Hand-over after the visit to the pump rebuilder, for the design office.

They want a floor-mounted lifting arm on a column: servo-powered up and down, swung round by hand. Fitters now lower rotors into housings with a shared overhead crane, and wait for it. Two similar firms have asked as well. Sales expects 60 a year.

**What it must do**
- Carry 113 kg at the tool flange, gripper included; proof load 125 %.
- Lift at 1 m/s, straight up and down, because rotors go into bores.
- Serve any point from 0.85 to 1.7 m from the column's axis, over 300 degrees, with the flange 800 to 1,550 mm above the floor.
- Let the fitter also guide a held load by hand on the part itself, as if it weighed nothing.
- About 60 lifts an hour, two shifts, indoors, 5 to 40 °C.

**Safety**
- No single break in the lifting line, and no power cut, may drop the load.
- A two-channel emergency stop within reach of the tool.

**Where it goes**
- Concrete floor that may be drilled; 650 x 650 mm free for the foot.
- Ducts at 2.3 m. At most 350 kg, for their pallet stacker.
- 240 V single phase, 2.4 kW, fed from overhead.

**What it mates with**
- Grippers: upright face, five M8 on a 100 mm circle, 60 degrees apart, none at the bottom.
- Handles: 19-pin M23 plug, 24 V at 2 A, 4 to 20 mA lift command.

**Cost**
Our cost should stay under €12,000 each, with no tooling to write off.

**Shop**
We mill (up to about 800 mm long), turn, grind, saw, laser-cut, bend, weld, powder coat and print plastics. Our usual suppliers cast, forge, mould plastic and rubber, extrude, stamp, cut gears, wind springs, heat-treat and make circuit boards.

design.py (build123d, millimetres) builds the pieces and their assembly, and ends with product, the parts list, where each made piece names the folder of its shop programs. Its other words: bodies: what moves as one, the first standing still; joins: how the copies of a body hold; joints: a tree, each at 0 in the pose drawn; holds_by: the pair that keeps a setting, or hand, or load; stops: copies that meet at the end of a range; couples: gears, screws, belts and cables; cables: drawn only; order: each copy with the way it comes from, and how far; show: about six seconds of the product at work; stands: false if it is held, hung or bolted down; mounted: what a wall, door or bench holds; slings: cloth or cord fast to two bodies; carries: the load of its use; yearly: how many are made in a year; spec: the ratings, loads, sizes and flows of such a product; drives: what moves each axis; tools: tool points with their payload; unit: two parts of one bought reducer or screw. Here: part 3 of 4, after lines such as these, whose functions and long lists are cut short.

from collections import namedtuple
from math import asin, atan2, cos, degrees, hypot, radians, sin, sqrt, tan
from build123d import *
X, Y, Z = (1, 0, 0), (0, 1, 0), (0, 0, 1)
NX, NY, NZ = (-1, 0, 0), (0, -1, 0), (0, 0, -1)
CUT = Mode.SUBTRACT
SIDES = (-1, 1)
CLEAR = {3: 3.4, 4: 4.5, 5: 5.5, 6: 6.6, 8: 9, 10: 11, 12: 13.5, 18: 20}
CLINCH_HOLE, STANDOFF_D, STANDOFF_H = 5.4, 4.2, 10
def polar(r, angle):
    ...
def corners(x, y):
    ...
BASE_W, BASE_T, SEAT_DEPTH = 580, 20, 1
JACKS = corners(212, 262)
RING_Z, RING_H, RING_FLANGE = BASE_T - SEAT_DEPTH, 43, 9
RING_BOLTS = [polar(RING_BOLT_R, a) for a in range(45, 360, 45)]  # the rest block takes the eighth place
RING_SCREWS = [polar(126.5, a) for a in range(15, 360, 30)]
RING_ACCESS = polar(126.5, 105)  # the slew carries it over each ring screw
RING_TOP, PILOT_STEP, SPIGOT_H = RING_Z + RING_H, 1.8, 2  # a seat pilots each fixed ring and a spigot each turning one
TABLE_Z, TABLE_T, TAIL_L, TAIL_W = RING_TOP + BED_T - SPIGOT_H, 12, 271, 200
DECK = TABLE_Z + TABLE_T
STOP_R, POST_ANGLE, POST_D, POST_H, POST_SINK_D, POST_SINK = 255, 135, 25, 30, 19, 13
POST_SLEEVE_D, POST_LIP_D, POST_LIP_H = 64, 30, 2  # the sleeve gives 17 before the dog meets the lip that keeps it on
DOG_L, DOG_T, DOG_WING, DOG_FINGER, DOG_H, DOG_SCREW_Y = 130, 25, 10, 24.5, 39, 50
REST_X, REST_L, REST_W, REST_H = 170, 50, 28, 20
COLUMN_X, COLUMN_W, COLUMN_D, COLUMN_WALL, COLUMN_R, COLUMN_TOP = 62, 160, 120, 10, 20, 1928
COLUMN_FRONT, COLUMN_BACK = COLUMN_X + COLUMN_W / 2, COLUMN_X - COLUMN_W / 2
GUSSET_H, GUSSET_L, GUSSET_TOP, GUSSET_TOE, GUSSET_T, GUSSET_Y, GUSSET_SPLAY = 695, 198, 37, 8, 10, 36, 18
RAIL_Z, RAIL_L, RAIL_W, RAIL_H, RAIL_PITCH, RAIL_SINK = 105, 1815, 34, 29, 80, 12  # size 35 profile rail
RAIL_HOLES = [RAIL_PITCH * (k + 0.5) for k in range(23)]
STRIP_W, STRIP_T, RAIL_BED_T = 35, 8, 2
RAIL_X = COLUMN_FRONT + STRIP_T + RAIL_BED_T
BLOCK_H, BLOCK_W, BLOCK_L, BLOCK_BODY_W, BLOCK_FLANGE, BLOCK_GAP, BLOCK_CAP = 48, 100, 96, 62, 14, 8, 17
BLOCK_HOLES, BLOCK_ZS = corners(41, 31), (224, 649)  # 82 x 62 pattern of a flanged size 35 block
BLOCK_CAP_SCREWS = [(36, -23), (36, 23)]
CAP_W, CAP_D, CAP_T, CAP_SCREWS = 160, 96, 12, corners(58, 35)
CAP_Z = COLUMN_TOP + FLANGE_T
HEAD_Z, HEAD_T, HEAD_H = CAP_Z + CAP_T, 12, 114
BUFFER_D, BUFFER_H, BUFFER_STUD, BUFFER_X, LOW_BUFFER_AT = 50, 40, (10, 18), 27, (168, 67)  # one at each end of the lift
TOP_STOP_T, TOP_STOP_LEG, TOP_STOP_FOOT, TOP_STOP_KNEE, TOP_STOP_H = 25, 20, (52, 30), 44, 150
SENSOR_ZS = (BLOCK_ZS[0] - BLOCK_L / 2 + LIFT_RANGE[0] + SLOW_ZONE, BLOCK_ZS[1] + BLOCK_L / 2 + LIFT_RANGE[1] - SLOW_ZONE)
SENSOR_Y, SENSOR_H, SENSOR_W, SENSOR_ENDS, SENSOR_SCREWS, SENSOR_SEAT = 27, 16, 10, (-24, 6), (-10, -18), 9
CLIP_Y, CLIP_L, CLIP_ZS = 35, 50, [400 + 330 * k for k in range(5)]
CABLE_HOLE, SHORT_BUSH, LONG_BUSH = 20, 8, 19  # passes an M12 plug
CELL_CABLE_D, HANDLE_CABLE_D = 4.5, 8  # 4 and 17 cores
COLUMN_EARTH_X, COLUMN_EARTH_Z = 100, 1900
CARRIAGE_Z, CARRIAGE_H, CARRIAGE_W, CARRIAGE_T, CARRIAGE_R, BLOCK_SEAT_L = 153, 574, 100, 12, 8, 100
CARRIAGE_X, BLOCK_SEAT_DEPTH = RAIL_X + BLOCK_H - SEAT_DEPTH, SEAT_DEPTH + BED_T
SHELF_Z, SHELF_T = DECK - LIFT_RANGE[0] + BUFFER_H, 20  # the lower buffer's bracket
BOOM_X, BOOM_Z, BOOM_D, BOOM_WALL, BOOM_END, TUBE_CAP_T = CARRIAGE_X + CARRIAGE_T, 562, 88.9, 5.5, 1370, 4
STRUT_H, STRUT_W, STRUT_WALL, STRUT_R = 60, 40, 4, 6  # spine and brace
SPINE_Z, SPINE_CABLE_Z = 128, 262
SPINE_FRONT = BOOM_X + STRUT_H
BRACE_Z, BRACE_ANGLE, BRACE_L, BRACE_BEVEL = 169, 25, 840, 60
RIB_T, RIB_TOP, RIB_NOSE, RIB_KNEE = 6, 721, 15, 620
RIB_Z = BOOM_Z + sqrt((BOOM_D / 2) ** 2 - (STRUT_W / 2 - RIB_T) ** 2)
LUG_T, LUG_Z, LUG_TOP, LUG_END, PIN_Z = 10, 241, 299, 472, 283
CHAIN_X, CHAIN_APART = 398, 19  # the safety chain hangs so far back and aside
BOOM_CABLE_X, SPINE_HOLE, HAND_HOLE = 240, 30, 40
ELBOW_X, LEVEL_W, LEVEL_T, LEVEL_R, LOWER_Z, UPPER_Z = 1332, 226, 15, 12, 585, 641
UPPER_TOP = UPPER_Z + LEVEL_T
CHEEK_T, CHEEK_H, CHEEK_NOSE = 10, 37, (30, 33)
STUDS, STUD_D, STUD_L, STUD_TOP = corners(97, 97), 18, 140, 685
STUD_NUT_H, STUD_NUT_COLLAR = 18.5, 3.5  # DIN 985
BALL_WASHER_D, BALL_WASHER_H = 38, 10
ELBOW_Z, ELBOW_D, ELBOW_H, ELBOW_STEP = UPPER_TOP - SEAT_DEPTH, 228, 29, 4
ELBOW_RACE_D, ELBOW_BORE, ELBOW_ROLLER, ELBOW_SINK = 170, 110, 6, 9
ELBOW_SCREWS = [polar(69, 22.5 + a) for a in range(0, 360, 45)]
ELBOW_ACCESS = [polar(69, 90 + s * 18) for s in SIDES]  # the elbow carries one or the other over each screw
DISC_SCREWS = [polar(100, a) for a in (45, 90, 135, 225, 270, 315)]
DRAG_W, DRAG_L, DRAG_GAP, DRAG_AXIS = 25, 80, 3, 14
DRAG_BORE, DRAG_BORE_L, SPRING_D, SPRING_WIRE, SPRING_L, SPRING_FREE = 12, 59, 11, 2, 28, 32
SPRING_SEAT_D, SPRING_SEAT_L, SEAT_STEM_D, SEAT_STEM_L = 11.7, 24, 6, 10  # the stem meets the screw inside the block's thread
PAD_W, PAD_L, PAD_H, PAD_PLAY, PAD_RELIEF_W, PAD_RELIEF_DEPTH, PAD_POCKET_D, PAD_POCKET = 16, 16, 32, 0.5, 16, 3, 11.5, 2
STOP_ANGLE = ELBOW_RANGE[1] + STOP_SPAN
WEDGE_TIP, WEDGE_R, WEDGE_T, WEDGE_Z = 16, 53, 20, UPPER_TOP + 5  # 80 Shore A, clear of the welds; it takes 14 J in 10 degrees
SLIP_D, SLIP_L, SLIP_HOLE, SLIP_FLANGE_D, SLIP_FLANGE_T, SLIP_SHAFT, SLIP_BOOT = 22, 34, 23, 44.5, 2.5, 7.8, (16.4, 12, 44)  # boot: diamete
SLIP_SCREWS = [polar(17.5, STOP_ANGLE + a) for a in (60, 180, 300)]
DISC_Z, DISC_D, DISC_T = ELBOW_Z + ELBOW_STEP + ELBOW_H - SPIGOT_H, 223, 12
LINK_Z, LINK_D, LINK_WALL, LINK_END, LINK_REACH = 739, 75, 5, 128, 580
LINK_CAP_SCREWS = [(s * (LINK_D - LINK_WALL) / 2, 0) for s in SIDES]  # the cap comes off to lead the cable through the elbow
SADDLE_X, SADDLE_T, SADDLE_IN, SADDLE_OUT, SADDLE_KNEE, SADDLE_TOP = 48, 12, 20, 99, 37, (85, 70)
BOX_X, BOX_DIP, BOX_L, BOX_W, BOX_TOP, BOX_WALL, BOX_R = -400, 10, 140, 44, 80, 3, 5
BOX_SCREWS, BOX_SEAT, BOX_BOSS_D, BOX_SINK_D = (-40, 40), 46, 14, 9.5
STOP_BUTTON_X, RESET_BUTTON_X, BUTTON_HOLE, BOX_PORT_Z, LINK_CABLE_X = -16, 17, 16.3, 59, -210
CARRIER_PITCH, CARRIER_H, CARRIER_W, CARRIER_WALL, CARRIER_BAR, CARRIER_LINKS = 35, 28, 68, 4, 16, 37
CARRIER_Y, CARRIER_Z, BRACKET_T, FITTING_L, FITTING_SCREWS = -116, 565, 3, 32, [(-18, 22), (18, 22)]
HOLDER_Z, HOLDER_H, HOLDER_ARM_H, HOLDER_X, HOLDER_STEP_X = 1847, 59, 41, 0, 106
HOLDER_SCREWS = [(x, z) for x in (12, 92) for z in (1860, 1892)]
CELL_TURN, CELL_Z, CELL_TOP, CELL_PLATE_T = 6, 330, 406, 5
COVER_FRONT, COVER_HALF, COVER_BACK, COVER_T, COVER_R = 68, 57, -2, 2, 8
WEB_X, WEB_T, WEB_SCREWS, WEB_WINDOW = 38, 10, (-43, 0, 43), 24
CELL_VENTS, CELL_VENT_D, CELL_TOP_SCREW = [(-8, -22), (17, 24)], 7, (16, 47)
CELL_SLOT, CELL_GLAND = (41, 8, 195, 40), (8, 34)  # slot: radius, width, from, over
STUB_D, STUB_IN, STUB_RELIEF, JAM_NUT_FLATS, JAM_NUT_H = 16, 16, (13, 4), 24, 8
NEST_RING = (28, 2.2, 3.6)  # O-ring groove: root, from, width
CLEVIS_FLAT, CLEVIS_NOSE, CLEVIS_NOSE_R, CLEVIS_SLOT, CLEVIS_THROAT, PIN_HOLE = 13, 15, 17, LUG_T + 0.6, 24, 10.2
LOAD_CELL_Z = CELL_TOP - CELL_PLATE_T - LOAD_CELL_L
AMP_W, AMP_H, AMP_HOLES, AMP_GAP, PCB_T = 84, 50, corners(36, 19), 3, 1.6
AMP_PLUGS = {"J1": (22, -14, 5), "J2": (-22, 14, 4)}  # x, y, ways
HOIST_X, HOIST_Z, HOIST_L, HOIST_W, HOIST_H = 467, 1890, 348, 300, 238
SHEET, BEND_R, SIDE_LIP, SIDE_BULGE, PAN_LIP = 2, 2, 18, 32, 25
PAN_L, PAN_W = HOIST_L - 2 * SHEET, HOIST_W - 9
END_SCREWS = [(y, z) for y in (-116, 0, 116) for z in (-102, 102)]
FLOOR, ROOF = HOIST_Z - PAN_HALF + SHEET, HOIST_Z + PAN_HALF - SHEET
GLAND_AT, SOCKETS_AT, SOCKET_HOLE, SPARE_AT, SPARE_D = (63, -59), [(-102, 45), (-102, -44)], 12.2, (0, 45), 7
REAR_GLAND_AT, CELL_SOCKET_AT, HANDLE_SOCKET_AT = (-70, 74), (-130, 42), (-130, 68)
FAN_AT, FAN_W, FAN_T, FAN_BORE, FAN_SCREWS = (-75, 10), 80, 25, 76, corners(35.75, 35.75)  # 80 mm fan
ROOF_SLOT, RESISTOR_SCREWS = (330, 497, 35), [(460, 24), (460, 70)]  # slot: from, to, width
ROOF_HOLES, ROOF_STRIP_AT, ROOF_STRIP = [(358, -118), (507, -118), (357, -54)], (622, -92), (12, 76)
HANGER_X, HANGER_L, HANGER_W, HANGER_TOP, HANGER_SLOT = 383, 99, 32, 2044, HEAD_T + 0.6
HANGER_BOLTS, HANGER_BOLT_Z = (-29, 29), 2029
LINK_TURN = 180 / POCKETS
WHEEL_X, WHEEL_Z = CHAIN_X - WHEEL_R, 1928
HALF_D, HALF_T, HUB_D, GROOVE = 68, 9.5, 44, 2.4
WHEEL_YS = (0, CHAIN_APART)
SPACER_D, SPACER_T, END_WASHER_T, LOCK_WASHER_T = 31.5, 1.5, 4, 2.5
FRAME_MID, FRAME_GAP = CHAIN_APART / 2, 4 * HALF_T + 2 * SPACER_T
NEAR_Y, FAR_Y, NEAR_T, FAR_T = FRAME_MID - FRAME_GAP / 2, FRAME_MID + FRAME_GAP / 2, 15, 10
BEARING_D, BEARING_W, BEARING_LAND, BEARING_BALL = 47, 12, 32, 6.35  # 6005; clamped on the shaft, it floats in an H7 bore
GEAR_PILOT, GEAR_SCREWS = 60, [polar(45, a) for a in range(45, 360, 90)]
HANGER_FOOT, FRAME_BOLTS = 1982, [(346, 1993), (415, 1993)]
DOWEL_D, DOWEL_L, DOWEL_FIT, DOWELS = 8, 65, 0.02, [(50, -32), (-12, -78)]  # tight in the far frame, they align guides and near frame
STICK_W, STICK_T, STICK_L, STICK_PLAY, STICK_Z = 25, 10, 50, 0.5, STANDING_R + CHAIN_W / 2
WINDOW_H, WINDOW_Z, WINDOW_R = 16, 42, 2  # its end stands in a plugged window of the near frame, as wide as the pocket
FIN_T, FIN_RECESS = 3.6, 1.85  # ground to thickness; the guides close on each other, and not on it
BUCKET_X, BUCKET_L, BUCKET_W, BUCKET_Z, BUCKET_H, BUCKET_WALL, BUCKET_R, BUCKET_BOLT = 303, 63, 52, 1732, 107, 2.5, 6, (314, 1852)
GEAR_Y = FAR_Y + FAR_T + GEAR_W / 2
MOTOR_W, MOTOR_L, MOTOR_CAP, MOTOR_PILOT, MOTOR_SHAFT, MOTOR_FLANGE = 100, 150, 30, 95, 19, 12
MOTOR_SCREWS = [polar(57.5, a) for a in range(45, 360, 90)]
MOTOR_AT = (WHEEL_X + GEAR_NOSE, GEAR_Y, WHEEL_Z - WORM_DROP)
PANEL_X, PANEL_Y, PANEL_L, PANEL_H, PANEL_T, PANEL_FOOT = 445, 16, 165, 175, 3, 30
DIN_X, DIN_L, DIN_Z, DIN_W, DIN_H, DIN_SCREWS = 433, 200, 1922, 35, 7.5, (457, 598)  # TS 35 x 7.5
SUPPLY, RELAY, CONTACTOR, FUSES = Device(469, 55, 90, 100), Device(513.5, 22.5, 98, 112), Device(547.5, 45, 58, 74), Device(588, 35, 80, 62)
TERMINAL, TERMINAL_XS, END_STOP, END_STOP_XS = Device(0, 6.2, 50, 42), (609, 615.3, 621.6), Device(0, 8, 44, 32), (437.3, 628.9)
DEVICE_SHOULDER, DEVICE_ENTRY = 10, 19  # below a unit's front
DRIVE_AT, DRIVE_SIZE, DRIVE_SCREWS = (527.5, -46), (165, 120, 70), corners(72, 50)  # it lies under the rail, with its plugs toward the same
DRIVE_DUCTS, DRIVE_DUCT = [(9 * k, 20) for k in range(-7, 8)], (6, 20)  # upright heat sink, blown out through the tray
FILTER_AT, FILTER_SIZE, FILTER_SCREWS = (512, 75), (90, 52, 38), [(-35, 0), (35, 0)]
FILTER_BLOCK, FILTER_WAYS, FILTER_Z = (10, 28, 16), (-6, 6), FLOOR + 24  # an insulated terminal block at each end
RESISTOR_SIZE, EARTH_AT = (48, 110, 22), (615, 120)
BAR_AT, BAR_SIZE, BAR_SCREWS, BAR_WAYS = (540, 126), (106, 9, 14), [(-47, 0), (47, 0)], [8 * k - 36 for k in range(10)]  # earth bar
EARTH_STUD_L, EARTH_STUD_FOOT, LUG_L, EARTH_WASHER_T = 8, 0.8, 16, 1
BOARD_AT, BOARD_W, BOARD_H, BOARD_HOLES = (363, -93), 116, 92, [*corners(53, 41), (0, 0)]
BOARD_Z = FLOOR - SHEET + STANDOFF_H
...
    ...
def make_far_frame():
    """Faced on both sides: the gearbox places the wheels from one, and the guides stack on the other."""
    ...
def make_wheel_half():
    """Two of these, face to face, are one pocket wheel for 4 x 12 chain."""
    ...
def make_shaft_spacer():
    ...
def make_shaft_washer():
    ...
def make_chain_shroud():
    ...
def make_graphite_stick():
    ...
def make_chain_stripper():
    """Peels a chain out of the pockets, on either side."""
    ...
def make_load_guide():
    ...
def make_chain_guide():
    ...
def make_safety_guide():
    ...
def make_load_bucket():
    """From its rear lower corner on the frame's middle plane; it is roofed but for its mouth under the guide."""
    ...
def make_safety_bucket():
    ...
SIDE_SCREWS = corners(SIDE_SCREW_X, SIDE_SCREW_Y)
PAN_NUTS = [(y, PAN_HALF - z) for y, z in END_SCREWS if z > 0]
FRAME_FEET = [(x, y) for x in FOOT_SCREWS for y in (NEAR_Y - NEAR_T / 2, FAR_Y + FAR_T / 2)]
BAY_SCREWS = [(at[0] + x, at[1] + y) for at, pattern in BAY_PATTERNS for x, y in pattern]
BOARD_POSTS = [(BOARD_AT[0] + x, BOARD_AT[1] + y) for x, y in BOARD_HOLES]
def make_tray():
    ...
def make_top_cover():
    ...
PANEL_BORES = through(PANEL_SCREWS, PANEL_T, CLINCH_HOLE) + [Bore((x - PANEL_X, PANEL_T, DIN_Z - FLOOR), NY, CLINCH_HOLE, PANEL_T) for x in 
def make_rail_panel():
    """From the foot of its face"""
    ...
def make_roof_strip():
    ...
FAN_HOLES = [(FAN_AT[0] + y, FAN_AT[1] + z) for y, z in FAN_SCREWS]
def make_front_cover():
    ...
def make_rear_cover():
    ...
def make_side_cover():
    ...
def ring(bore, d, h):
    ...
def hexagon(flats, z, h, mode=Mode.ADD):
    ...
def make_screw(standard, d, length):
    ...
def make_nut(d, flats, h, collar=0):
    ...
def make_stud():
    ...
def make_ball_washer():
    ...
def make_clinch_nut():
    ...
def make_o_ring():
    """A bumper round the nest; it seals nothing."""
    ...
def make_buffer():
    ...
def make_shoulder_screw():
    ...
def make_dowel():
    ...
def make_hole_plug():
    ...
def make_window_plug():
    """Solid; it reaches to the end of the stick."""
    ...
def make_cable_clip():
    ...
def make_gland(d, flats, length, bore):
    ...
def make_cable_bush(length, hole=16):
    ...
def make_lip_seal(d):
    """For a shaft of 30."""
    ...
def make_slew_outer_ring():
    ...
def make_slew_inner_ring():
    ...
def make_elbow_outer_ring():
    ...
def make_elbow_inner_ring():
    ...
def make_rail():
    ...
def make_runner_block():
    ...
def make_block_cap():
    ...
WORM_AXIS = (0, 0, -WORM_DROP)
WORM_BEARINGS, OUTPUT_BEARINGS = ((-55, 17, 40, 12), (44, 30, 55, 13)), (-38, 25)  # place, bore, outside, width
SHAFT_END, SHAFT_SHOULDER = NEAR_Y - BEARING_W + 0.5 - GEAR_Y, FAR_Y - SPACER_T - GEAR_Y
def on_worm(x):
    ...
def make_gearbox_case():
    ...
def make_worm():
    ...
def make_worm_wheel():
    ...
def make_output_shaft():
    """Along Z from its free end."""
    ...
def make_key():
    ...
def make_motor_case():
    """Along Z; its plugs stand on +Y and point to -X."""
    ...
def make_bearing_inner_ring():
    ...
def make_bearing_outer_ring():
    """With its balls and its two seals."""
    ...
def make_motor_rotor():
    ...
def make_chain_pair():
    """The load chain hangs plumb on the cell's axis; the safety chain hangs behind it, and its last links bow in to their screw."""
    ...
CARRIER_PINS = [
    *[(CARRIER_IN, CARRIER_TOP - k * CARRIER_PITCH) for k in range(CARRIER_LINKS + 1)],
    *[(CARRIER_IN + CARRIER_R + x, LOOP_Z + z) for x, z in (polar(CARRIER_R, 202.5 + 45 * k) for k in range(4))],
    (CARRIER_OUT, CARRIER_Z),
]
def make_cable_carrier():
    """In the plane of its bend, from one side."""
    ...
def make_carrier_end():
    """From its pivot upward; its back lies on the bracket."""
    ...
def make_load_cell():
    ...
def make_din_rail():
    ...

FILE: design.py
def make_device(device, ways):
    """A unit that clips onto the rail; its wires enter at both ends, under the screws in its shoulders."""
    _, w, d, h = device
    poles = [((k + 0.5) * w / ways - w / 2, s) for k in range(ways) for s in SIDES]
    with BuildPart() as p:
        block(-w / 2, w / 2, -d / 2, d / 2, -4, h - DEVICE_SHOULDER)
        block(-w / 2, w / 2, -d / 4, d / 4, 0, h)
        block(-w / 2, w / 2, -DIN_W / 2, DIN_W / 2, -1, 0, CUT)
        block(-w / 2, w / 2, 0.6 - DIN_W / 2, DIN_W / 2 - 0.6, -4, -1, CUT)
        drill([Bore((x, s * 3 * d / 8, h - DEVICE_SHOULDER), NZ, 4, 2) for x, s in poles] + [Bore((x, s * d / 2, h - DEVICE_ENTRY), (0, -s, 0), 5, 2) for x, s in poles])
    return p.part


DRIVE_PLUGS = {  # along its face, height
    "mains": (68, 24), "motor": (36, 36), "resistor": (36, 14), "encoder": (36, 56), "stop": (-14, 56), "signals": (-62, 24), "ethernet": (68, 56), "interlock": (-62, 56),
}
DRIVE_PLUG = (24, 8, 14)


def make_servo_drive():
    length, w, h = DRIVE_SIZE
    with BuildPart() as p:
        with BuildSketch():
            Rectangle(length, w)
            with Locations(*DRIVE_DUCTS):
                Rectangle(*DRIVE_DUCT, mode=CUT)
        extrude(amount=h)
        with Locations(*[(x, -(w + DRIVE_PLUG[1]) / 2, z) for x, z in DRIVE_PLUGS.values()]):
            Box(*DRIVE_PLUG)
        drill([Bore((x, y, 0), Z, 4, 9) for x, y in DRIVE_SCREWS])
    return p.part


def make_slip_ring_body():
    """From the underside of its flange; its M12 socket points down."""
    r, flange, bore = SLIP_D / 2, SLIP_FLANGE_D / 2, SLIP_SHAFT / 2 + 0.05
    with BuildPart() as p:
        turned((0, -SLIP_L), (r - 1, -SLIP_L), (r, 1 - SLIP_L), (r, 0), (flange, 0), (flange, SLIP_FLANGE_T), (bore, SLIP_FLANGE_T), (bore, -10), (0, -10))
        rod(12, (0, 0, -SLIP_L), NZ, M12_NOSE + 6)
        drill(through(SLIP_SCREWS, SLIP_FLANGE_T, CLEAR[5]))
    return p.part


def make_slip_ring_rotor():
    """The disc's bush grips the boot of its lead, and turns it."""
    r, (d, start, end) = SLIP_SHAFT / 2, SLIP_BOOT
    with BuildPart() as p:
        turned((0, -9.9), (r, -9.9), (r, start), (d / 2, start), (d / 2, end - 3), (d / 2 - 2, end), (0, end))
    return p.part


def make_case_fan():
    with BuildPart() as p:
        with BuildSketch():
            RectangleRounded(FAN_W, FAN_W, 4)
            Circle(FAN_BORE / 2, mode=CUT)
            holes(FAN_SCREWS, CLEAR[4])
        extrude(amount=FAN_T)
        rod(32, (0, 0, 2), Z, FAN_T - 2)
        block(-FAN_W / 2, FAN_W / 2, -2, 2, FAN_T - 3, FAN_T)
        block(-2, 2, -FAN_W / 2, FAN_W / 2, FAN_T - 3, FAN_T)
        with PolarLocations(25, 7):
            with Locations((0, 0, FAN_T / 2 - 1)):
                Box(23, 18, 1.2, rotation=(50, 0, 0))
    return p.part


def make_limit_sensor():
    """From the column's face, about its sensing spot."""
    with BuildPart() as p:
        block(0, SENSOR_H, -SENSOR_W / 2, SENSOR_W / 2, *SENSOR_ENDS)
        drill([Bore((SENSOR_H, 0, z), NX, d, depth) for z in SENSOR_SCREWS for d, depth in ((CLEAR[3], SENSOR_H), (6, SENSOR_H - SENSOR_SEAT))])
    return p.part


def make_line_filter():
    length, w, h = FILTER_SIZE
    with BuildPart() as p:
        with BuildSketch():
            RectangleRounded(length, w, 4)
        extrude(amount=h)
        drill([Bore((x, y, 0), Z, 4, 9) for x, y in FILTER_SCREWS])
    return p.part


def make_filter_terminal():
    length, w, h = FILTER_BLOCK
    with BuildPart() as p:
        block(0, length, -w / 2, w / 2, -h / 2, h / 2)
        drill([Bore((length, y, 0), NX, 4, 2) for y in FILTER_WAYS])
    return p.part


RESISTOR_AT = (RESISTOR_SCREWS[0][0] + 5, sum(y for _, y in RESISTOR_SCREWS) / 2)  # under the roof's slot, where it leaves no gap for a finger
RESISTOR_HOLES = [(x - RESISTOR_AT[0], y - RESISTOR_AT[1]) for x, y in RESISTOR_SCREWS]


def make_braking_resistor():
    w, length, h = RESISTOR_SIZE
    with BuildPart() as p:
        block(-w / 2, w / 2, -length / 2, length / 2, -h, 0)
        for k in range(-3, 4):
            block(6 * k - 1.5, 6 * k + 1.5, -length / 2, length / 2, -h, 4 - h, CUT)
        drill([Bore((x, y, 0), NZ, 5, 10) for x, y in RESISTOR_HOLES])
    return p.part


def make_plug(ways, pitch, d, h):
    w = ways * pitch + 1.4
    with BuildPart() as p:
        block(-w / 2, w / 2, -d / 2, d / 2, 0, h)
        block(-pitch / 2, pitch / 2, d / 2 - 1, d / 2, h / 2, h, CUT)  # its key
    return p.part


def make_brake_plug():
    w, d, h = BRAKE_PLUG
    with BuildPart() as p:
        block(-w / 2, w / 2, -d / 2, d / 2, 0, h)
        block(-w / 3, w / 3, d / 2, d / 2 + 3, h / 3, h - 1)  # its latch
    return p.part


def make_signal_socket():
    with BuildPart() as p:
        rod(12, (0, 0, -12), Z, 27)
        hexagon(14, 0, 8)
    return p.part


def make_dust_cap():
    with BuildPart() as p:
        turned((6, 0), (7, 0), (7, 3), (6.5, 3.5), (7, 4), (7, 7), (6.5, 7.5), (7, 8), (7, 12), (0, 12), (0, 6), (6, 6))
    return p.part

def make_cable_plug():
    with BuildPart() as p:
        turned((6, 0), (7.5, 0), (7.5, 12), (7, 13), (7, 30), (4.5, M12_PLUG_L), (0, M12_PLUG_L), (0, 6), (6, 6))
    return p.part


def make_handle_socket():
    with BuildPart() as p:
        rod(20, (0, 0, -10), Z, 10)
        hexagon(25, 0, 5)
        rod(23, (0, 0, 5), Z, 12)
        rod(18, (0, 0, 8), Z, 9, CUT)
    return p.part


def make_bridging_plug():
    with BuildPart() as p:
        turned((11.5, 0), (13, 0), (13, 18), (11, 20), (11, 30, 3), (0, 30), (0, 9), (11.5, 9))
    return p.part


def make_reset_button():
    with BuildPart() as p:
        rod(16, (0, 0, -18), Z, 18)
        turned((0, 0), (10, 0), (10, 4), (8, 4), (8, 3), (0, 3))
    return p.part


def make_stop_button():
    with BuildPart() as p:
        rod(16, (0, 0, -18), Z, 18)
        turned((0, 0), (11, 0), (11, 5), (7, 5), (7, 10), (14, 10), (14, 17, 4), (0, 17))
    return p.part


def make_earth_lug():
    with BuildPart() as p:
        rod(9, (0, 0, 0), Z, 1)
        block(0, LUG_L - 2, -2, 2, 0, 1)
        rod(5, (LUG_L / 2, 0, 2.5), X, LUG_L / 2)
        rod(4.3, (0, 0, 0), Z, 1, CUT)
    return p.part


def make_earth_stud():
    with BuildPart() as p:
        rod(5.5, (0, 0, 0), Z, EARTH_STUD_FOOT)
        rod(4, (0, 0, 0), Z, EARTH_STUD_L)
    return p.part


def make_earth_bar():
    """Leads enter from above; their clamping screws face the side cover."""
    length, w, h = BAR_SIZE
    with BuildPart() as p:
        block(-length / 2, length / 2, -w / 2, w / 2, 0, h)
        drill([Bore((x, y, 0), Z, 4, 9) for x, y in BAR_SCREWS])
        drill([Bore(mouth, way, 4, 2) for x in BAR_WAYS for mouth, way in (((x, 0, h), NZ), ((x, w / 2, h / 2), NY))])
    return p.part


# ---- Places
def at(x, y, z, way=Z, x_dir=None):
    return Location(Plane((x, y, z), x_dir=x_dir, z_dir=way))


def upright(x, y, z):
    """A plate along the boom, whose thickness runs from y toward -Y."""
    return at(x, y, z, NY, X)


def across(x, y, z):
    """A plate across the boom, whose thickness runs from x toward +X."""
    return at(x, y, z, X, Y)


KEY_WAY = (cos(radians(LINK_TURN)), 0, sin(radians(LINK_TURN)))


def on_shaft(y, way=Y):
    return at(WHEEL_X, y, WHEEL_Z, way, KEY_WAY)


def on_rear(port):
    return at(REAR, port[0], HOIST_Z + port[1], NX)


def gusset_place(side):
    way = Vector(*polar(1, 180 - side * GUSSET_SPLAY))
    normal = way.cross(Vector(Z))
    edge = Vector(COLUMN_BACK, side * GUSSET_Y, DECK)  # its outer edge touches the column
    return at(*(edge - normal * GUSSET_T * (side > 0)), normal, way)


CELL = Pos(CHAIN_X, 0, 0) * Rot(0, 0, CELL_TURN)
CELL_MID = (CELL_Z + CELL_TOP) / 2
AMP = CELL * across(WEB_X + WEB_T / 2 + AMP_GAP, 0, CELL_MID)
CELL_SHELL = CELL * Pos(0, 0, CELL_MID - COVER_H / 2)
NEST = Pos(CHAIN_X, 0, CELL_TOP)
GEARBOX, MOTOR = Pos(WHEEL_X, GEAR_Y, WHEEL_Z), across(*MOTOR_AT)
ELBOW = Pos(ELBOW_X, 0, 0)
ELBOW_STOP, SLIP_RING = ELBOW * Rot(0, 0, STOP_ANGLE), Pos(ELBOW_X, 0, UPPER_TOP)
BOX = at(ELBOW_X + BOX_X, 0, LINK_Z, BOX_WAY, X)
BOX_OUTLET, BOX_INLET = (BOX * at(s * BOX_L / 2, 0, BOX_PORT_Z, (s, 0, 0), Y) for s in SIDES)
BUTTONS = [BOX * Pos(x, 0, BOX_TOP) for x in (STOP_BUTTON_X, RESET_BUTTON_X)]
FRONT, REAR = HOIST_X + HOIST_L / 2, HOIST_X - HOIST_L / 2
DRAG_Z, DRAG_TIP = UPPER_TOP + DRAG_AXIS, ELBOW_X - ELBOW_D / 2
DRAG_BACK, SPRING_TIP = DRAG_TIP - DRAG_GAP - DRAG_L, DRAG_TIP - PAD_L + PAD_POCKET
PANEL = Pos(PANEL_X, PANEL_Y, FLOOR)
PANS = [Pos(HOIST_X, 0, FLOOR - SHEET), at(HOIST_X, 0, ROOF + SHEET, NZ, X)]
SHORT_BUSHES = [at(*(Vector(BOOM_CABLE_X, 0, BOOM_Z) + INLET_WAY * BOOM_D / 2), INLET_WAY), at(BOOM_X + STRUT_H / 2, STRUT_W / 2, SPINE_CABLE_Z, Y)]
HOLE_PLUGS = [Pos(*RING_ACCESS, DECK), *[ELBOW * Pos(x, y, DISC_Z + DISC_T) for x, y in ELBOW_ACCESS]]
CELL_SOCKET, HANDLE_CABLE_SOCKETS = on_rear(CELL_SOCKET_AT), [on_rear(HANDLE_SOCKET_AT), BOX_INLET]
SLIP_SOCKET = SLIP_RING * at(0, 0, -SLIP_L, NZ)
EARTH_STUDS = {  # inside each cover
    "near side": at(HOIST_X, SHEET - HOIST_W / 2, 1975, Y, NZ), "far side": at(HOIST_X, HOIST_W / 2 - SHEET, 1975, NY, NZ),
    "front": at(FRONT - SHEET, 120, 1965, NX, NZ), "rear": at(REAR + SHEET, 120, 1965, X, NZ), "top": at(560, 120, ROOF, NZ, NX),
}
EARTH_SCREWS = {"column": at(COLUMN_EARTH_X, COLUMN_D / 2, COLUMN_EARTH_Z, Y, X), "tray": at(*EARTH_AT, FLOOR, Z, NY)}
EARTH_LUGS = {**{name: place * Pos(0, 0, EARTH_STUD_FOOT) for name, place in EARTH_STUDS.items()}, **EARTH_SCREWS}
CARRIER_BOLTS = [(x - CARRIER_H / 2, CARRIER_Y + y, z + dz) for x, z in (CARRIER_PINS[0], CARRIER_PINS[-1]) for y, dz in FITTING_SCREWS]

SCREWS = {  # name: standard, diameter, length, finish
    "Levelling screw": ("ISO4017", 12, 50, "black"), "Post screw": ("ISO4762", 12, 35, "black"), "Ring screw": ("ISO4762", 12, 25, "black"),
    "Ring bolt": ("ISO4762", 12, 45, "black"), "Dog screw": ("ISO7380", 10, 20, "black"), "Rail screw": ("ISO4762", 8, 35, "black"),
    "Top stop screw": ("ISO4762", 8, 65, "black"), "Cap screw": ("ISO4762", 12, 25, "black"), "Block screw": ("ISO4762", 10, 25, "black"),
    "Holder screw": ("ISO7380", 6, 12, "black"), "Carrier screw": ("ISO7380", 5, 14, "black"), "Elbow screw": ("ISO4762", 8, 30, "black"),
    "Disc screw": ("ISO10642", 8, 20, "black"), "Drag screw": ("ISO4762", 8, 35, "black"), "Clevis bolt": ("ISO4762", 10, 40, "black"),
    "Slip ring screw": ("ISO7380", 5, 12, "bright"), "Cell screw": ("ISO7380", 4, 12, "bright"), "Amplifier screw": ("ISO4762", 3, 10, "bright"),
    "Hanger bolt": ("ISO4762", 8, 45, "black"), "Frame bolt": ("ISO4762", 8, 80, "black"), "Spacer bolt": ("ISO4762", 6, 65, "black"),
    "Gearbox screw": ("ISO10642", 8, 22, "black"), "Motor screw": ("ISO4762", 8, 22, "black"), "Shaft screw": ("ISO4762", 8, 20, "black"),
    "Tray screw": ("ISO7380", 5, 10, "bright"), "Resistor screw": ("ISO7380", 5, 10, "bright"), "Bay screw": ("ISO7380", 4, 8, "bright"),
    "Cover screw": ("ISO7380", 4, 8, "bright"), "Board screw": ("ISO4762", 3, 6, "bright"), "Wiper screw": ("ISO4762", 3, 20, "bright"),
    "DIN rail screw": ("ISO7380", 4, 8, "bright"), "Earth screw": ("ISO7380", 4, 8, "bright"), "Fan screw": ("ISO7380", 4, 35, "bright"),
    "Sensor screw": ("ISO4762", 3, 16, "bright"), "Box screw": ("ISO4762", 5, 16, "black"), "Outer cap screw": ("ISO7380", 3, 10, "bright"),
}

if __name__ == "__main__":
    screw = {name: make_screw(*size[:3]) for name, size in SCREWS.items()}
    nut12, nut8, lock4, lock5 = make_nut(12, 18, 10.8), make_nut(8, 13, 6.8), make_nut(4, 7, 3.2, 1.8), make_nut(5, 8, 4.7, 1.5)
    lock8, lock10, lock12 = make_nut(8, 13, 6.8, 2.4), make_nut(10, 16, 8.4, 3), make_nut(12, 18, 10.8, 3.6)
    lock18, thin18, ball_washer, stud = make_nut(STUD_D, 27, STUD_NUT_H - STUD_NUT_COLLAR, STUD_NUT_COLLAR), make_nut(STUD_D, 27, 9), make_ball_washer(), make_stud()
    gusset, rib, cheek, saddle, blade = make_gusset(), make_rib(), make_cheek(), make_saddle(), make_stop_blade()
    runner, block_cap, carrier_end, side_cover = make_runner_block(), make_block_cap(), make_carrier_end(), make_side_cover()
    half, clinch, standoff, stripper, dowel = make_wheel_half(), make_clinch_nut(), ring(3, STANDOFF_D, STANDOFF_H), make_chain_stripper(), make_dowel()
    terminal, end_stop = make_device(TERMINAL, 1), make_device(END_STOP, 1)
    plug = {ways: make_brake_plug() if name == "Brake plug" else make_plug(ways, *PLUG) for ways, name in PLUG_NAMES.items()}
    socket, dust_cap, socket_nut, amp_spacer = make_signal_socket(), make_dust_cap(), make_nut(12, 15, 3), ring(3.2, 6, AMP_GAP)
    output_bearing, short_bush, hole_plug, buffer = ring(30.06, 55, 13), make_cable_bush(SHORT_BUSH), make_hole_plug(), make_buffer()
    block_bed, sensor, clip, nest_bolt, cable_plug = make_block_bed(), make_limit_sensor(), make_cable_clip(), make_shoulder_screw(), make_cable_plug()
    gland, gland_nut, button_nut, earth_washer = make_gland(20, 24, 25, 10.4), make_nut(20, 24, 4), ring(16, 20, 4), ring(4.3, 8, EARTH_WASHER_T)
    earth_stud, earth_lug, filter_terminal = make_earth_stud(), make_earth_lug(), make_filter_terminal()
    on_din = lambda x: upright(x, PANEL_Y - DIN_H, DIN_Z)
    plugs = {ways: [Pos(*BOARD_AT, BOARD_Z) * Pos(x, y, PCB_T) for x, y, n in BOARD_PLUGS.values() if n == ways] for ways in PLUG_NAMES}
    block_heads = [(y, z + CARRIAGE_Z) for y, z in CARRIAGE_HOLES]
    assembly = Compound(children=[
        Pos(0, 0, 0) * make_base_plate(),  # Base plate-1
        *[Pos(x, y, BASE_T) * nut12 for x, y in JACKS],  # Levelling nut
        *[Pos(x, y, 50) * screw["Levelling screw"] for x, y in JACKS],  # Levelling screw
        Pos(*POST_AT, BASE_T) * make_stop_post(),  # Stop post-1
        Pos(*POST_AT, BASE_T) * ring(POST_D - 0.8, POST_SLEEVE_D, POST_H - POST_LIP_H),  # Post sleeve-1
        Pos(*POST_AT, BASE_T + POST_H - POST_SINK) * screw["Post screw"],  # Post screw-1
        Pos(0, 0, RING_Z) * make_slew_inner_ring(),  # Slew inner ring-1
        Pos(0, 0, RING_Z) * make_slew_outer_ring(),  # Slew outer ring-1
        *[Pos(x, y, RING_Z + RING_FLANGE) * screw["Ring screw"] for x, y in RING_SCREWS],  # Ring screw
        Pos(0, 0, TABLE_Z) * make_turntable(),  # Turntable-1
        Pos(0, 0, RING_TOP) * make_ring_bed(),  # Ring bed-1
        *[place * hole_plug for place in HOLE_PLUGS],  # Hole plug
        *[Pos(x, y, DECK) * screw["Ring bolt"] for x, y in RING_BOLTS],  # Ring bolt
        *[at(x, y, RING_TOP - RING_FLANGE, NZ, (-y, x, 0)) * lock12 for x, y in RING_BOLTS],  # Ring nut
        across(-STOP_R - DOG_T / 2, 0, TABLE_Z + SPIGOT_H) * make_stop_dog(),  # Stop dog-1
        *[Pos(-STOP_R, s * DOG_SCREW_Y, DECK) * screw["Dog screw"] for s in SIDES],  # Dog screw
        Pos(REST_X, 0, DECK) * make_rest_block(),  # Rest block-1
        Pos(COLUMN_X, 0, DECK) * make_column(),  # Column-1
        *[gusset_place(s) * gusset for s in SIDES],  # Gusset
        at(COLUMN_FRONT, 0, RAIL_Z, X, Z) * make_rail_strip(),  # Rail strip-1
        at(COLUMN_FRONT + STRIP_T, 0, RAIL_Z, X, Z) * make_rail_bed(),  # Rail bed-1
        Pos(RAIL_X, 0, RAIL_Z) * make_rail(),  # Rail-1
        *[at(RAIL_X + RAIL_H - RAIL_SINK, 0, RAIL_Z + z, X) * screw["Rail screw"] for z in RAIL_HOLES[:-2]],  # Rail screw
        upright(RAIL_X + RAIL_H, TOP_STOP_T / 2, TOP_STOP_Z) * make_top_stop(),  # Top stop-1
        *[at(RAIL_X + RAIL_H + TOP_STOP_LEG, 0, RAIL_Z + z, X) * screw["Top stop screw"] for z in RAIL_HOLES[-2:]],  # Top stop screw
        *[at(*seat, NZ) * buffer for seat in ((RAIL_X + RAIL_H + BUFFER_X, 0, TOP_STOP_Z), (*LOW_BUFFER_AT, SHELF_Z))],  # Buffer
        *[Pos(COLUMN_FRONT, SENSOR_Y, z) * sensor for z in SENSOR_ZS],  # Limit sensor
        *[at(COLUMN_FRONT + SENSOR_SEAT, SENSOR_Y, z + dz, X) * screw["Sensor screw"] for z in SENSOR_ZS for dz in SENSOR_SCREWS],  # Sensor screw
        *[Pos(COLUMN_FRONT, CLIP_Y, z) * clip for z in CLIP_ZS],  # Cable clip
        Pos(COLUMN_X, 0, COLUMN_TOP) * make_top_flange(),  # Top flange-1
        Pos(COLUMN_X, 0, CAP_Z) * make_head_cap(),  # Head cap-1
        upright(0, HEAD_T / 2, HEAD_Z) * make_head_plate(),  # Head plate-1
        *[Pos(COLUMN_X + x, y, HEAD_Z) * screw["Cap screw"] for x, y in CAP_SCREWS],  # Cap screw
        Pos(0, 0, HOLDER_Z) * make_carrier_holder(),  # Carrier holder-1
        *[at(x, -COLUMN_D / 2 - BRACKET_T, z, NY) * screw["Holder screw"] for x, z in HOLDER_SCREWS],  # Holder screw
        *[place * short_bush for place in SHORT_BUSHES],  # Short bush
        at(ELBOW_X, 0, DISC_Z, NZ) * make_cable_bush(LONG_BUSH),  # Long bush-1
        upright(0, CARRIER_Y + CARRIER_W / 2, 0) * make_cable_carrier(),  # Cable carrier-1
        *[Pos(x, CARRIER_Y, z) * carrier_end for x, z in (CARRIER_PINS[0], CARRIER_PINS[-1])],  # Carrier end
        *[at(x + CARRIER_WALL, y, z, X) * screw["Carrier screw"] for x, y, z in CARRIER_BOLTS],  # Carrier screw
        *[at(x - BRACKET_T, y, z, NX) * lock5 for x, y, z in CARRIER_BOLTS],  # Carrier nut

        *[Pos(RAIL_X, 0, z) * runner for z in BLOCK_ZS],  # Runner block
        *[at(RAIL_X, 0, z + s * BLOCK_L / 2, (0, 0, s), X) * block_cap for z in BLOCK_ZS for s in SIDES],  # Block cap
        *[at(RAIL_X + x, y, z + s * (BLOCK_L / 2 + BLOCK_CAP - 3.5), (0, 0, s)) * screw["Wiper screw"] for z in BLOCK_ZS for s in SIDES for x, y in BLOCK_CAP_SCREWS],  # Wiper screw
        across(CARRIAGE_X, 0, CARRIAGE_Z) * make_carriage_plate(),  # Carriage plate-1
        *[across(RAIL_X + BLOCK_H, 0, z) * block_bed for z in BLOCK_ZS],  # Block bed
        Pos(*LOW_BUFFER_AT, SHELF_Z) * make_buffer_bracket(),  # Buffer bracket-1
        across(BOOM_X, 0, 0) * make_carrier_arm(),  # Carrier arm-1
        *[at(BOOM_X + BRACKET_T * (y < 0 and z > BOOM_Z), y, z, X) * screw["Block screw"] for y, z in block_heads],  # Block screw
        Pos(BOOM_X, 0, BOOM_Z) * make_inner_tube(),  # Inner tube-1
        Pos(CHAIN_X, 0, BOOM_Z) * make_chain_sleeve(),  # Chain sleeve-1
        across(BOOM_END - TUBE_CAP_T, 0, BOOM_Z) * make_inner_cap(),  # Inner cap-1
        *[upright(BOOM_X, y, RIB_Z) * rib for y in (RIB_T - STRUT_W / 2, STRUT_W / 2)],  # Rib
        Pos(BOOM_X + STRUT_H / 2, 0, SPINE_Z) * make_spine(),  # Spine-1
        Pos(SPINE_FRONT, 0, BRACE_Z) * Rot(0, -BRACE_ANGLE, 0) * make_brace(),  # Brace-1
        upright(SPINE_FRONT, LUG_T / 2, LUG_Z) * make_lift_lug(),  # Lift lug-1
        *[upright(ELBOW_X, y, LOWER_Z) * cheek for y in (-BOOM_D / 2, BOOM_D / 2 + CHEEK_T)],  # Cheek
        Pos(ELBOW_X, 0, LOWER_Z) * make_lower_plate(),  # Lower plate-1
        Pos(ELBOW_X, 0, UPPER_Z) * make_upper_plate(),  # Upper plate-1
        *[ELBOW * Pos(x, y, STUD_TOP) * stud for x, y in STUDS],  # Stud
        *[ELBOW * at(x, y, z, way) * ball_washer for z, way in ((LOWER_Z, NZ), (LOWER_Z + LEVEL_T, Z)) for x, y in STUDS],  # Spherical washer
        *[ELBOW * at(x, y, z, way, (-y, x, 0)) * lock18 for z, way in ((LOWER_Z - BALL_WASHER_H, NZ), (UPPER_TOP, Z)) for x, y in STUDS],  # Stud nut
        *[ELBOW * at(x, y, z, way) * thin18 for z, way in ((LOWER_Z + LEVEL_T + BALL_WASHER_H, Z), (UPPER_Z, NZ)) for x, y in STUDS],  # Thin nut
        Pos(DRAG_TIP - DRAG_GAP, 0, UPPER_TOP) * make_drag_block(),  # Drag block-1
        Pos(DRAG_TIP, 0, UPPER_TOP) * make_drag_pad(),  # Drag pad-1
        at(SPRING_TIP, 0, DRAG_Z, NX) * make_drag_spring(),  # Drag spring-1
        at(SPRING_TIP - SPRING_L, 0, DRAG_Z, NX) * make_spring_seat(),  # Spring seat-1
        at(SPRING_TIP - SPRING_L - SPRING_SEAT_L - SCREWS["Drag screw"][2], 0, DRAG_Z, NX) * screw["Drag screw"],  # Drag screw-1
        at(DRAG_BACK, 0, DRAG_Z, NX) * nut8,  # Drag nut-1
        Pos(ELBOW_X, 0, ELBOW_Z) * make_elbow_inner_ring(),  # Elbow inner ring-1
        Pos(ELBOW_X, 0, ELBOW_Z) * make_elbow_outer_ring(),  # Elbow outer ring-1
        *[ELBOW * Pos(x, y, ELBOW_Z + ELBOW_H - ELBOW_SINK) * screw["Elbow screw"] for x, y in ELBOW_SCREWS],  # Elbow screw
        Pos(ELBOW_X, 0, DISC_Z) * make_elbow_disc(),  # Elbow disc-1
        *[ELBOW * Pos(x, y, DISC_Z + DISC_T) * screw["Disc screw"] for x, y in DISC_SCREWS],  # Disc screw
        *[place * blade for place in (ELBOW_STOP * Pos(0, 0, UPPER_TOP), at(ELBOW_X, 0, DISC_Z, NZ, X))],  # Stop blade
        ELBOW_STOP * Pos(0, 0, WEDGE_Z) * make_elbow_buffer(),  # Elbow buffer-1
        SLIP_RING * make_slip_ring_body(),  # Slip ring body-1
        SLIP_RING * make_slip_ring_rotor(),  # Slip ring rotor-1
        *[SLIP_RING * Pos(x, y, SLIP_FLANGE_T) * screw["Slip ring screw"] for x, y in SLIP_SCREWS],  # Slip ring screw
        *[ELBOW * at(x - s * SADDLE_T / 2, 0, DISC_Z + DISC_T, (s, 0, 0), (0, s, 0)) * saddle for x, s in corners(SADDLE_X, 1)],  # Saddle
        Pos(ELBOW_X, 0, LINK_Z) * make_outer_tube(),  # Outer tube-1
        across(ELBOW_X + LINK_TO, 0, LINK_Z) * make_outer_cap(),  # Outer cap-1
        *[at(ELBOW_X + LINK_END, y, LINK_Z + z, X) * screw["Outer cap screw"] for y, z in LINK_CAP_SCREWS],  # Outer cap screw
        across(ELBOW_X - LINK_REACH, 0, LINK_Z) * make_tool_flange(),  # Tool flange-1
        BOX * make_control_box(),  # Control box-1
        *[BOX * Pos(x, 0, BOX_SEAT) * screw["Box screw"] for x in BOX_SCREWS],  # Box screw
        BUTTONS[0] * make_stop_button(),  # Stop button-1
        BUTTONS[1] * make_reset_button(),  # Reset button-1
        *[place * at(0, 0, -BOX_WALL, NZ) * button_nut for place in BUTTONS],  # Stop button nut
        BOX_OUTLET * make_handle_socket(),  # Handle socket-1
        BOX_OUTLET * at(0, 0, -BOX_WALL, NZ, X) * gland_nut,  # Handle socket nut-1
        BOX_OUTLET * Pos(0, 0, 8) * make_bridging_plug(),  # Bridging plug-1
        BOX * Pos(LINK_CABLE_X - BOX_X, 0, LINK_D / 2) * make_cable_bush(SHORT_BUSH, HANDLE_CABLE_D),  # Grip bush-1

        Pos(CHAIN_X, 0, LOAD_CELL_Z) * make_load_cell(),  # Load cell-1
        Pos(CHAIN_X, 0, LOAD_CELL_Z - JAM_NUT_H) * make_nut(STUB_D, JAM_NUT_FLATS, JAM_NUT_H),  # Jam nut-1
        Pos(CHAIN_X, 0, PIN_Z) * make_clevis(),  # Clevis-1
        at(CHAIN_X, -CLEVIS_FLAT, PIN_Z, NY) * screw["Clevis bolt"],  # Clevis bolt-1
        at(CHAIN_X, CLEVIS_FLAT, PIN_Z, Y) * lock10,  # Clevis nut-1
        NEST * make_chain_nest(),  # Chain nest-1
        NEST * Pos(0, 0, NEST_RING[1] + NEST_RING[2] / 2) * make_o_ring(),  # Nest ring-1
        *[NEST * at(*head.at, head.along) * nest_bolt for head, _, _ in ANCHORS_IN_NEST],  # Nest bolt
        CELL * Pos(0, 0, CELL_TOP - CELL_PLATE_T) * make_cell_top(),  # Cell top-1
        CELL * Pos(0, 0, CELL_Z) * make_cell_bottom(),  # Cell bottom-1
        CELL * across(WEB_X - WEB_T / 2, 0, CELL_MID) * make_cell_web(),  # Cell web-1
        CELL_SHELL * make_cell_cover(),  # Cell cover-1
        CELL_SHELL * make_cell_back(),  # Cell back-1
        *[CELL * at(WEB_X, y, z, way) * screw["Cell screw"] for z, way in ((CELL_TOP, Z), (CELL_Z, NZ)) for y in WEB_SCREWS],  # Cell screw
        *[CELL * at(WEB_X, s * COVER_HALF, CELL_MID, (0, s, 0)) * screw["Cell screw"] for s in SIDES],  # Cell screw
        CELL * Pos(*CELL_TOP_SCREW, CELL_TOP) * screw["Cell screw"],  # Cell screw-9
        CELL * at(*CELL_GLAND, CELL_Z, NZ) * make_gland(12, 15, 22, CELL_CABLE_D + 0.4),  # Cell gland-1
        AMP * make_amplifier_board(),  # Amplifier board-1
        *[AMP * Pos(x, y, -AMP_GAP) * amp_spacer for x, y in AMP_HOLES],  # Amplifier spacer
        *[AMP * Pos(x, y, PCB_T) * screw["Amplifier screw"] for x, y in AMP_HOLES],  # Amplifier screw
        *[AMP * Pos(x, y, PCB_T) * make_plug(ways, *CELL_PLUG) for x, y, ways in AMP_PLUGS.values() if ways == 5],  # Cell cable plug
        *[AMP * Pos(x, y, PCB_T) * make_plug(ways, *CELL_PLUG) for x, y, ways in AMP_PLUGS.values() if ways == 4],  # Cell lead plug
        Pos(0, 0, 0) * make_chain_pair(),  # Chain pair-1

        Pos(HANGER_X, 0, HANGER_FOOT) * make_hanger(),  # Hanger-1
        *[at(HANGER_X + x, HANGER_W / 2, HANGER_BOLT_Z, Y) * screw["Hanger bolt"] for x in HANGER_BOLTS],  # Hanger bolt
        *[at(HANGER_X + x, -HANGER_W / 2, HANGER_BOLT_Z, NY) * lock8 for x in HANGER_BOLTS],  # Hanger nut
        upright(WHEEL_X, NEAR_Y, WHEEL_Z) * make_near_frame(),  # Near frame-1
        upright(WHEEL_X, FAR_Y + FAR_T, WHEEL_Z) * make_far_frame(),  # Far frame-1
        *[at(x, NEAR_Y - NEAR_T, z, NY) * screw["Frame bolt"] for x, z in FRAME_BOLTS],  # Frame bolt
        *[at(x, FAR_Y + FAR_T, z, Y, X) * lock8 for x, z in FRAME_BOLTS],  # Frame nut
        *[at(x, NEAR_Y - NEAR_T, z, NY) * screw["Spacer bolt"] for x, z in SPACER_BOLTS],  # Spacer bolt
        *[upright(WHEEL_X + x, FAR_Y + FAR_T - 0.5, WHEEL_Z + z) * dowel for x, z in DOWELS],  # Frame dowel
        GEARBOX * make_gearbox_case(),  # Gearbox case-1
        GEARBOX * across(*WORM_AXIS) * make_worm(),  # Worm-1
        *[GEARBOX * across(*on_worm(x)) * ring(bore + 0.06, d, w) for x, bore, d, w in WORM_BEARINGS[:1]],  # Worm tail bearing
        *[GEARBOX * across(*on_worm(x)) * ring(bore + 0.06, d, w) for x, bore, d, w in WORM_BEARINGS[1:]],  # Worm front bearing
        GEARBOX * across(*on_worm(60)) * make_lip_seal(55),  # Input seal-1
        *[on_shaft(GEAR_Y + y) * output_bearing for y in OUTPUT_BEARINGS],  # Output bearing
        on_shaft(GEAR_Y - 47) * make_lip_seal(47),  # Output seal-1
        on_shaft(GEAR_Y) * make_worm_wheel(),  # Worm wheel-1

        on_shaft(GEAR_Y + SHAFT_END) * make_output_shaft(),  # Output shaft-1
        on_shaft(FRAME_MID) * make_key(),  # Key-1
        *[at(WHEEL_X + x, FAR_Y, WHEEL_Z + z, NY) * screw["Gearbox screw"] for x, z in GEAR_SCREWS],  # Gearbox screw
        *[on_shaft(y + s * HALF_T, (0, -s, 0)) * half for y in WHEEL_YS for s in SIDES],  # Wheel half
        on_shaft(NEAR_Y) * make_shaft_spacer(),  # Shaft spacer-1
        on_shaft(NEAR_Y, NY) * make_bearing_inner_ring(),  # Bearing inner ring-1
        on_shaft(NEAR_Y, NY) * make_bearing_outer_ring(),  # Bearing outer ring-1
        on_shaft(NEAR_Y - BEARING_W, NY) * make_shaft_washer(),  # Shaft washer-1
        on_shaft(NEAR_Y - BEARING_W - END_WASHER_T, NY) * ring(8.7, 16.6, LOCK_WASHER_T),  # Lock washer-1
        on_shaft(NEAR_Y - BEARING_W - END_WASHER_T - LOCK_WASHER_T, NY) * screw["Shaft screw"],  # Shaft screw-1
        MOTOR * make_motor_case(),  # Motor case-1
        MOTOR * make_motor_rotor(),  # Motor rotor-1
        MOTOR * Pos(0, 0, 20) * ring(51, 88, 84),  # Motor stator-1
        MOTOR * Pos(0, 0, 112.3) * ring(30, 88, 25),  # Motor brake-1
        MOTOR * Pos(0, 0, 152) * ring(8.4, 48, 20),  # Motor encoder-1
        MOTOR * ring(20.06, 47, 14),  # Motor front bearing-1
        MOTOR * Pos(0, 0, 138) * ring(15.06, 35, 11),  # Motor rear bearing-1
        *[MOTOR * Pos(x, y, MOTOR_FLANGE) * screw["Motor screw"] for x, y in MOTOR_SCREWS],  # Motor screw
        upright(WHEEL_X, FAR_Y, WHEEL_Z) * make_chain_shroud(),  # Chain shroud-1
        *[upright(WHEEL_X, y + FIN_T / 2, WHEEL_Z) * stripper for y in WHEEL_YS],  # Chain stripper
        upright(WHEEL_X, FAR_Y - STICK_PLAY, WHEEL_Z + STICK_Z) * make_graphite_stick(),  # Graphite stick-1
        upright(WHEEL_X, NEAR_Y - NEAR_T, WHEEL_Z + WINDOW_Z) * make_window_plug(),  # Window plug-1
        upright(WHEEL_X, WHEEL_YS[0], WHEEL_Z) * make_load_guide(),  # Load guide-1
        upright(WHEEL_X, WHEEL_YS[1], WHEEL_Z) * make_chain_guide(),  # Chain guide-1
        upright(WHEEL_X, FAR_Y, WHEEL_Z) * make_safety_guide(),  # Safety guide-1
        Pos(BUCKET_X, FRAME_MID, BUCKET_Z) * make_load_bucket(),  # Load bucket-1
        Pos(BUCKET_X, FRAME_MID, BUCKET_Z) * make_safety_bucket(),  # Safety bucket-1

        PANS[0] * make_tray(),  # Tray-1
        PANS[1] * make_top_cover(),  # Top cover-1
        Pos(*ROOF_STRIP_AT, ROOF + SHEET) * make_roof_strip(),  # Roof strip-1
        *[place * Pos(x, y, SHEET) * clinch for place in PANS for x, y in SIDE_SCREWS],  # Side nut
        *[place * at(s * (PAN_L / 2 - SHEET), y, z, (-s, 0, 0)) * clinch for place in PANS for s in SIDES for y, z in PAN_NUTS],  # End nut
        PANEL * make_rail_panel(),  # Rail panel-1
        *[place * clinch for place in (at(*EARTH_AT, FLOOR - SHEET, NZ), *[PANEL * at(*b.at, -Vector(b.along)) for b in PANEL_BORES])],  # Bay nut
        *[Pos(x, y, FLOOR - SHEET) * standoff for x, y in BOARD_POSTS],  # Standoff
        *[at(x, y, FLOOR - SHEET, NZ) * screw["Tray screw"] for x, y in FRAME_FEET],  # Tray screw
        *[at(x, y, FLOOR - SHEET, NZ) * screw["Bay screw"] for x, y in BAY_SCREWS],  # Bay screw
        *[upright(x, PANEL_Y - 1, DIN_Z) * screw["DIN rail screw"] for x in DIN_SCREWS],  # DIN rail screw
        *[place * earth_stud for place in EARTH_STUDS.values()],  # Earth stud
        *[place * earth_lug for place in EARTH_LUGS.values()],  # Earth lug
        *[EARTH_LUGS[cover] * Pos(0, 0, 1) * lock4 for cover in EARTH_STUDS],  # Earth nut
        *[place * Pos(0, 0, 1) * earth_washer for place in EARTH_SCREWS.values()],  # Earth washer
        *[place * Pos(0, 0, 1 + EARTH_WASHER_T) * screw["Earth screw"] for place in EARTH_SCREWS.values()],  # Earth screw
        Pos(*BAR_AT, FLOOR) * make_earth_bar(),  # Earth bar-1
        upright(DIN_X, PANEL_Y, DIN_Z) * make_din_rail(),  # DIN rail-1
        on_din(SUPPLY.x) * make_device(SUPPLY, 3),  # Power supply-1
        on_din(RELAY.x) * make_device(RELAY, 3),  # Safety relay-1
        on_din(CONTACTOR.x) * make_device(CONTACTOR, 3),  # Contactor-1
        on_din(FUSES.x) * make_device(FUSES, 2),  # Fuse holder-1
        *[on_din(x) * terminal for x in TERMINAL_XS[:2]],  # Terminal
        on_din(TERMINAL_XS[2]) * terminal,  # Earth terminal-1
        *[on_din(x) * end_stop for x in END_STOP_XS],  # End clamp
        Pos(*DRIVE_AT, FLOOR) * make_servo_drive(),  # Servo drive-1
        Pos(*FILTER_AT, FLOOR) * make_line_filter(),  # Line filter-1
        *[at(FILTER_AT[0] + s * FILTER_SIZE[0] / 2, FILTER_AT[1], FILTER_Z, Z, (s, 0, 0)) * filter_terminal for s in SIDES],  # Filter terminal
        Pos(*RESISTOR_AT, ROOF) * make_braking_resistor(),  # Braking resistor-1
        *[Pos(x, y, ROOF + SHEET) * screw["Resistor screw"] for x, y in RESISTOR_SCREWS],  # Resistor screw
        Pos(*BOARD_AT, BOARD_Z) * make_interface_board(),  # Interface board-1
        *[Pos(x, y, BOARD_Z + PCB_T) * screw["Board screw"] for x, y in BOARD_POSTS],  # Board screw
        *[place * plug[2] for place in plugs[2]],  # Brake plug
        *[place * plug[4] for place in plugs[4]],  # Small plug
        *[place * plug[8] for place in plugs[8]],  # Large plug
        *[place * plug[12] for place in plugs[12]],  # Drive plug
        *[place * plug[16] for place in plugs[16]],  # Handle plug
        across(FRONT - SHEET, 0, HOIST_Z) * make_front_cover(),  # Front cover-1
        across(REAR, 0, HOIST_Z) * make_rear_cover(),  # Rear cover-1
        across(FRONT, GLAND_AT[0], HOIST_Z + GLAND_AT[1]) * gland,  # Mains gland-1
        at(FRONT - SHEET, GLAND_AT[0], HOIST_Z + GLAND_AT[1], NX) * gland_nut,  # Gland nut-1
        *[across(FRONT, y, HOIST_Z + z) * socket for y, z in SOCKETS_AT],  # Signal socket
        *[at(FRONT - SHEET, y, HOIST_Z + z, NX) * socket_nut for y, z in SOCKETS_AT],  # Socket nut
        *[across(FRONT + M12_NOSE, y, HOIST_Z + z) * dust_cap for y, z in SOCKETS_AT],  # Dust cap
        on_rear(REAR_GLAND_AT) * gland,  # Rear gland-1
        on_rear(REAR_GLAND_AT) * at(0, 0, -SHEET, NZ) * gland_nut,  # Rear gland nut-1
        CELL_SOCKET * socket,  # Signal socket-3
        *[place * socket for place in HANDLE_CABLE_SOCKETS],  # Handle cable socket
        *[place * at(0, 0, -wall, NZ) * socket_nut for place, wall in zip([CELL_SOCKET, *HANDLE_CABLE_SOCKETS], (SHEET, SHEET, BOX_WALL))],  # Socket nut
        CELL_SOCKET * Pos(0, 0, M12_NOSE) * cable_plug,  # Cell plug-1
        *[place * Pos(0, 0, M12_NOSE) * cable_plug for place in (*HANDLE_CABLE_SOCKETS, SLIP_SOCKET)],  # Handle cable plug
        across(REAR + SHEET, FAN_AT[0], HOIST_Z + FAN_AT[1]) * make_case_fan(),  # Case fan-1
        *[on_rear(hole) * screw["Fan screw"] for hole in FAN_HOLES],  # Fan screw
        *[across(REAR + SHEET + FAN_T, y, HOIST_Z + z) * lock4 for y, z in FAN_HOLES],  # Fan nut
        *[at(HOIST_X, s * HOIST_W / 2, HOIST_Z, (0, -s, 0), (s, 0, 0)) * side_cover for s in SIDES],  # Side cover
        *[at(HOIST_X + s * HOIST_L / 2, y, HOIST_Z + z, (s, 0, 0)) * screw["Cover screw"] for s in SIDES for y, z in END_SCREWS],  # Cover screw
        *[at(HOIST_X + x, y, HOIST_Z + s * HOIST_H / 2, (0, 0, s)) * screw["Cover screw"] for s in SIDES for x, y in SIDE_SCREWS],  # Cover screw
    ])

# ---- The product
RED, BLACK, ZINC, STEEL, PALE = "#a8060c paint", "blackened steel", "zinc steel", "steel", "#d4d4d4 paint"
S235, S355, DC01, ALLOY = "mild steel S235", "structural steel S355", "steel DC01", "alloy steel 42CrMo4"
MADE = {  # name: material, finish
    **dict.fromkeys(["Base plate", "Turntable", "Stop dog", "Rest block", "Gusset", "Rail strip", "Top flange", "Head cap", "Rib", "Spine", "Brace", "Inner cap",
                     "Cheek", "Drag block", "Saddle", "Outer cap", "Tool flange", "Buffer bracket"], (S235, RED)),
    **dict.fromkeys(["Column", "Head plate", "Carriage plate", "Inner tube", "Lift lug", "Lower plate", "Upper plate", "Elbow disc", "Outer tube", "Top stop", "Stop blade"], (S355, RED)),
    "Carrier holder": (DC01, "black paint"), "Carrier arm": (S355, "black paint"),
    **dict.fromkeys(["Hanger", "Chain nest", "Clevis", "Stop post", "Chain stripper", "Load guide", "Chain guide", "Safety guide"], (ALLOY, BLACK)),
    **dict.fromkeys(["Near frame", "Far frame", "Shaft spacer", "Shaft washer"], (S235, ZINC)),
    **dict.fromkeys(["Cell top", "Cell bottom", "Cell cover", "Cell back"], ("aluminium 5052-H32", RED)),
    **dict.fromkeys(["Chain shroud", "Drag pad", "Spring seat"], ("acetal (POM)", "white plastic")),
    **dict.fromkeys(["Load bucket", "Safety bucket"], ("PA12", "grey plastic")), "Chain sleeve": ("PA12", "#a8060c plastic"), "Control box": ("PA12", "yellow plastic"),
    **dict.fromkeys(["Tray", "Top cover", "Roof strip", "Rail panel"], ("galvanised steel DX51D", ZINC)),
    **dict.fromkeys(["Front cover", "Rear cover"], (DC01, PALE)),
    **dict.fromkeys(["Interface board", "Amplifier board"], ("FR4", "green plastic")),
    "Side cover": (DC01, RED), "Cell web": ("aluminium 6061-T6", "aluminium"), "Wheel half": ("case-hardening steel 16MnCr5", STEEL), "Drag spring": ("spring steel", STEEL),
    "Elbow buffer": ("rubber NBR", "black rubber"),
}
COUNT = {
    "Levelling nut": 4, "Levelling screw": 4, "Ring screw": 12, "Ring bolt": 7, "Ring nut": 7, "Dog screw": 2, "Gusset": 2, "Hole plug": 3, "Rail screw": 21, "Top stop screw": 2,
    "Cap screw": 4, "Holder screw": 4, "Short bush": 2, "Carrier end": 2, "Carrier screw": 4, "Carrier nut": 4, "Runner block": 2, "Block cap": 4, "Wiper screw": 8,
    "Block screw": 8, "Rib": 2, "Cheek": 2, "Stud": 4, "Spherical washer": 8, "Stud nut": 8, "Thin nut": 8, "Stop blade": 2, "Elbow screw": 8, "Disc screw": 6, "Saddle": 4,
    "Nest bolt": 2, "Cell screw": 9, "Amplifier spacer": 4, "Amplifier screw": 4, "Frame dowel": 2, "Hanger bolt": 2, "Hanger nut": 2, "Frame bolt": 2, "Frame nut": 2, "Spacer bolt": 7,
    "Output bearing": 2, "Gearbox screw": 4, "Wheel half": 4, "Motor screw": 4, "Side nut": 8, "End nut": 12, "Bay nut": 6, "Standoff": 5, "Tray screw": 4, "Bay screw": 11, "DIN rail screw": 2,
    "Earth stud": 5, "Earth lug": 7, "Earth nut": 5, "Earth screw": 2, "Filter terminal": 2, "Terminal": 2, "End clamp": 2, "Resistor screw": 2, "Board screw": 5, "Small plug": 6, "Large plug": 2, "Signal socket": 3,
    "Socket nut": 5, "Dust cap": 2, "Side cover": 2, "Cover screw": 20, "Buffer": 2, "Limit sensor": 2, "Sensor screw": 4, "Cable clip": 5, "Block bed": 2, "Slip ring screw": 3,
    "Box screw": 2, "Outer cap screw": 2, "Stop button nut": 2, "Chain stripper": 2, "Earth washer": 2, "Handle cable socket": 2, "Handle cable plug": 3, "Fan screw": 4, "Fan nut": 4,
}


def some(name, first, last=None):
    return [f"{name}-{k}" for k in range(first, (last or first) + 1)]


def every(*names):
    return [copy for name in names for copy in some(name, 1, COUNT.get(name, 1))]
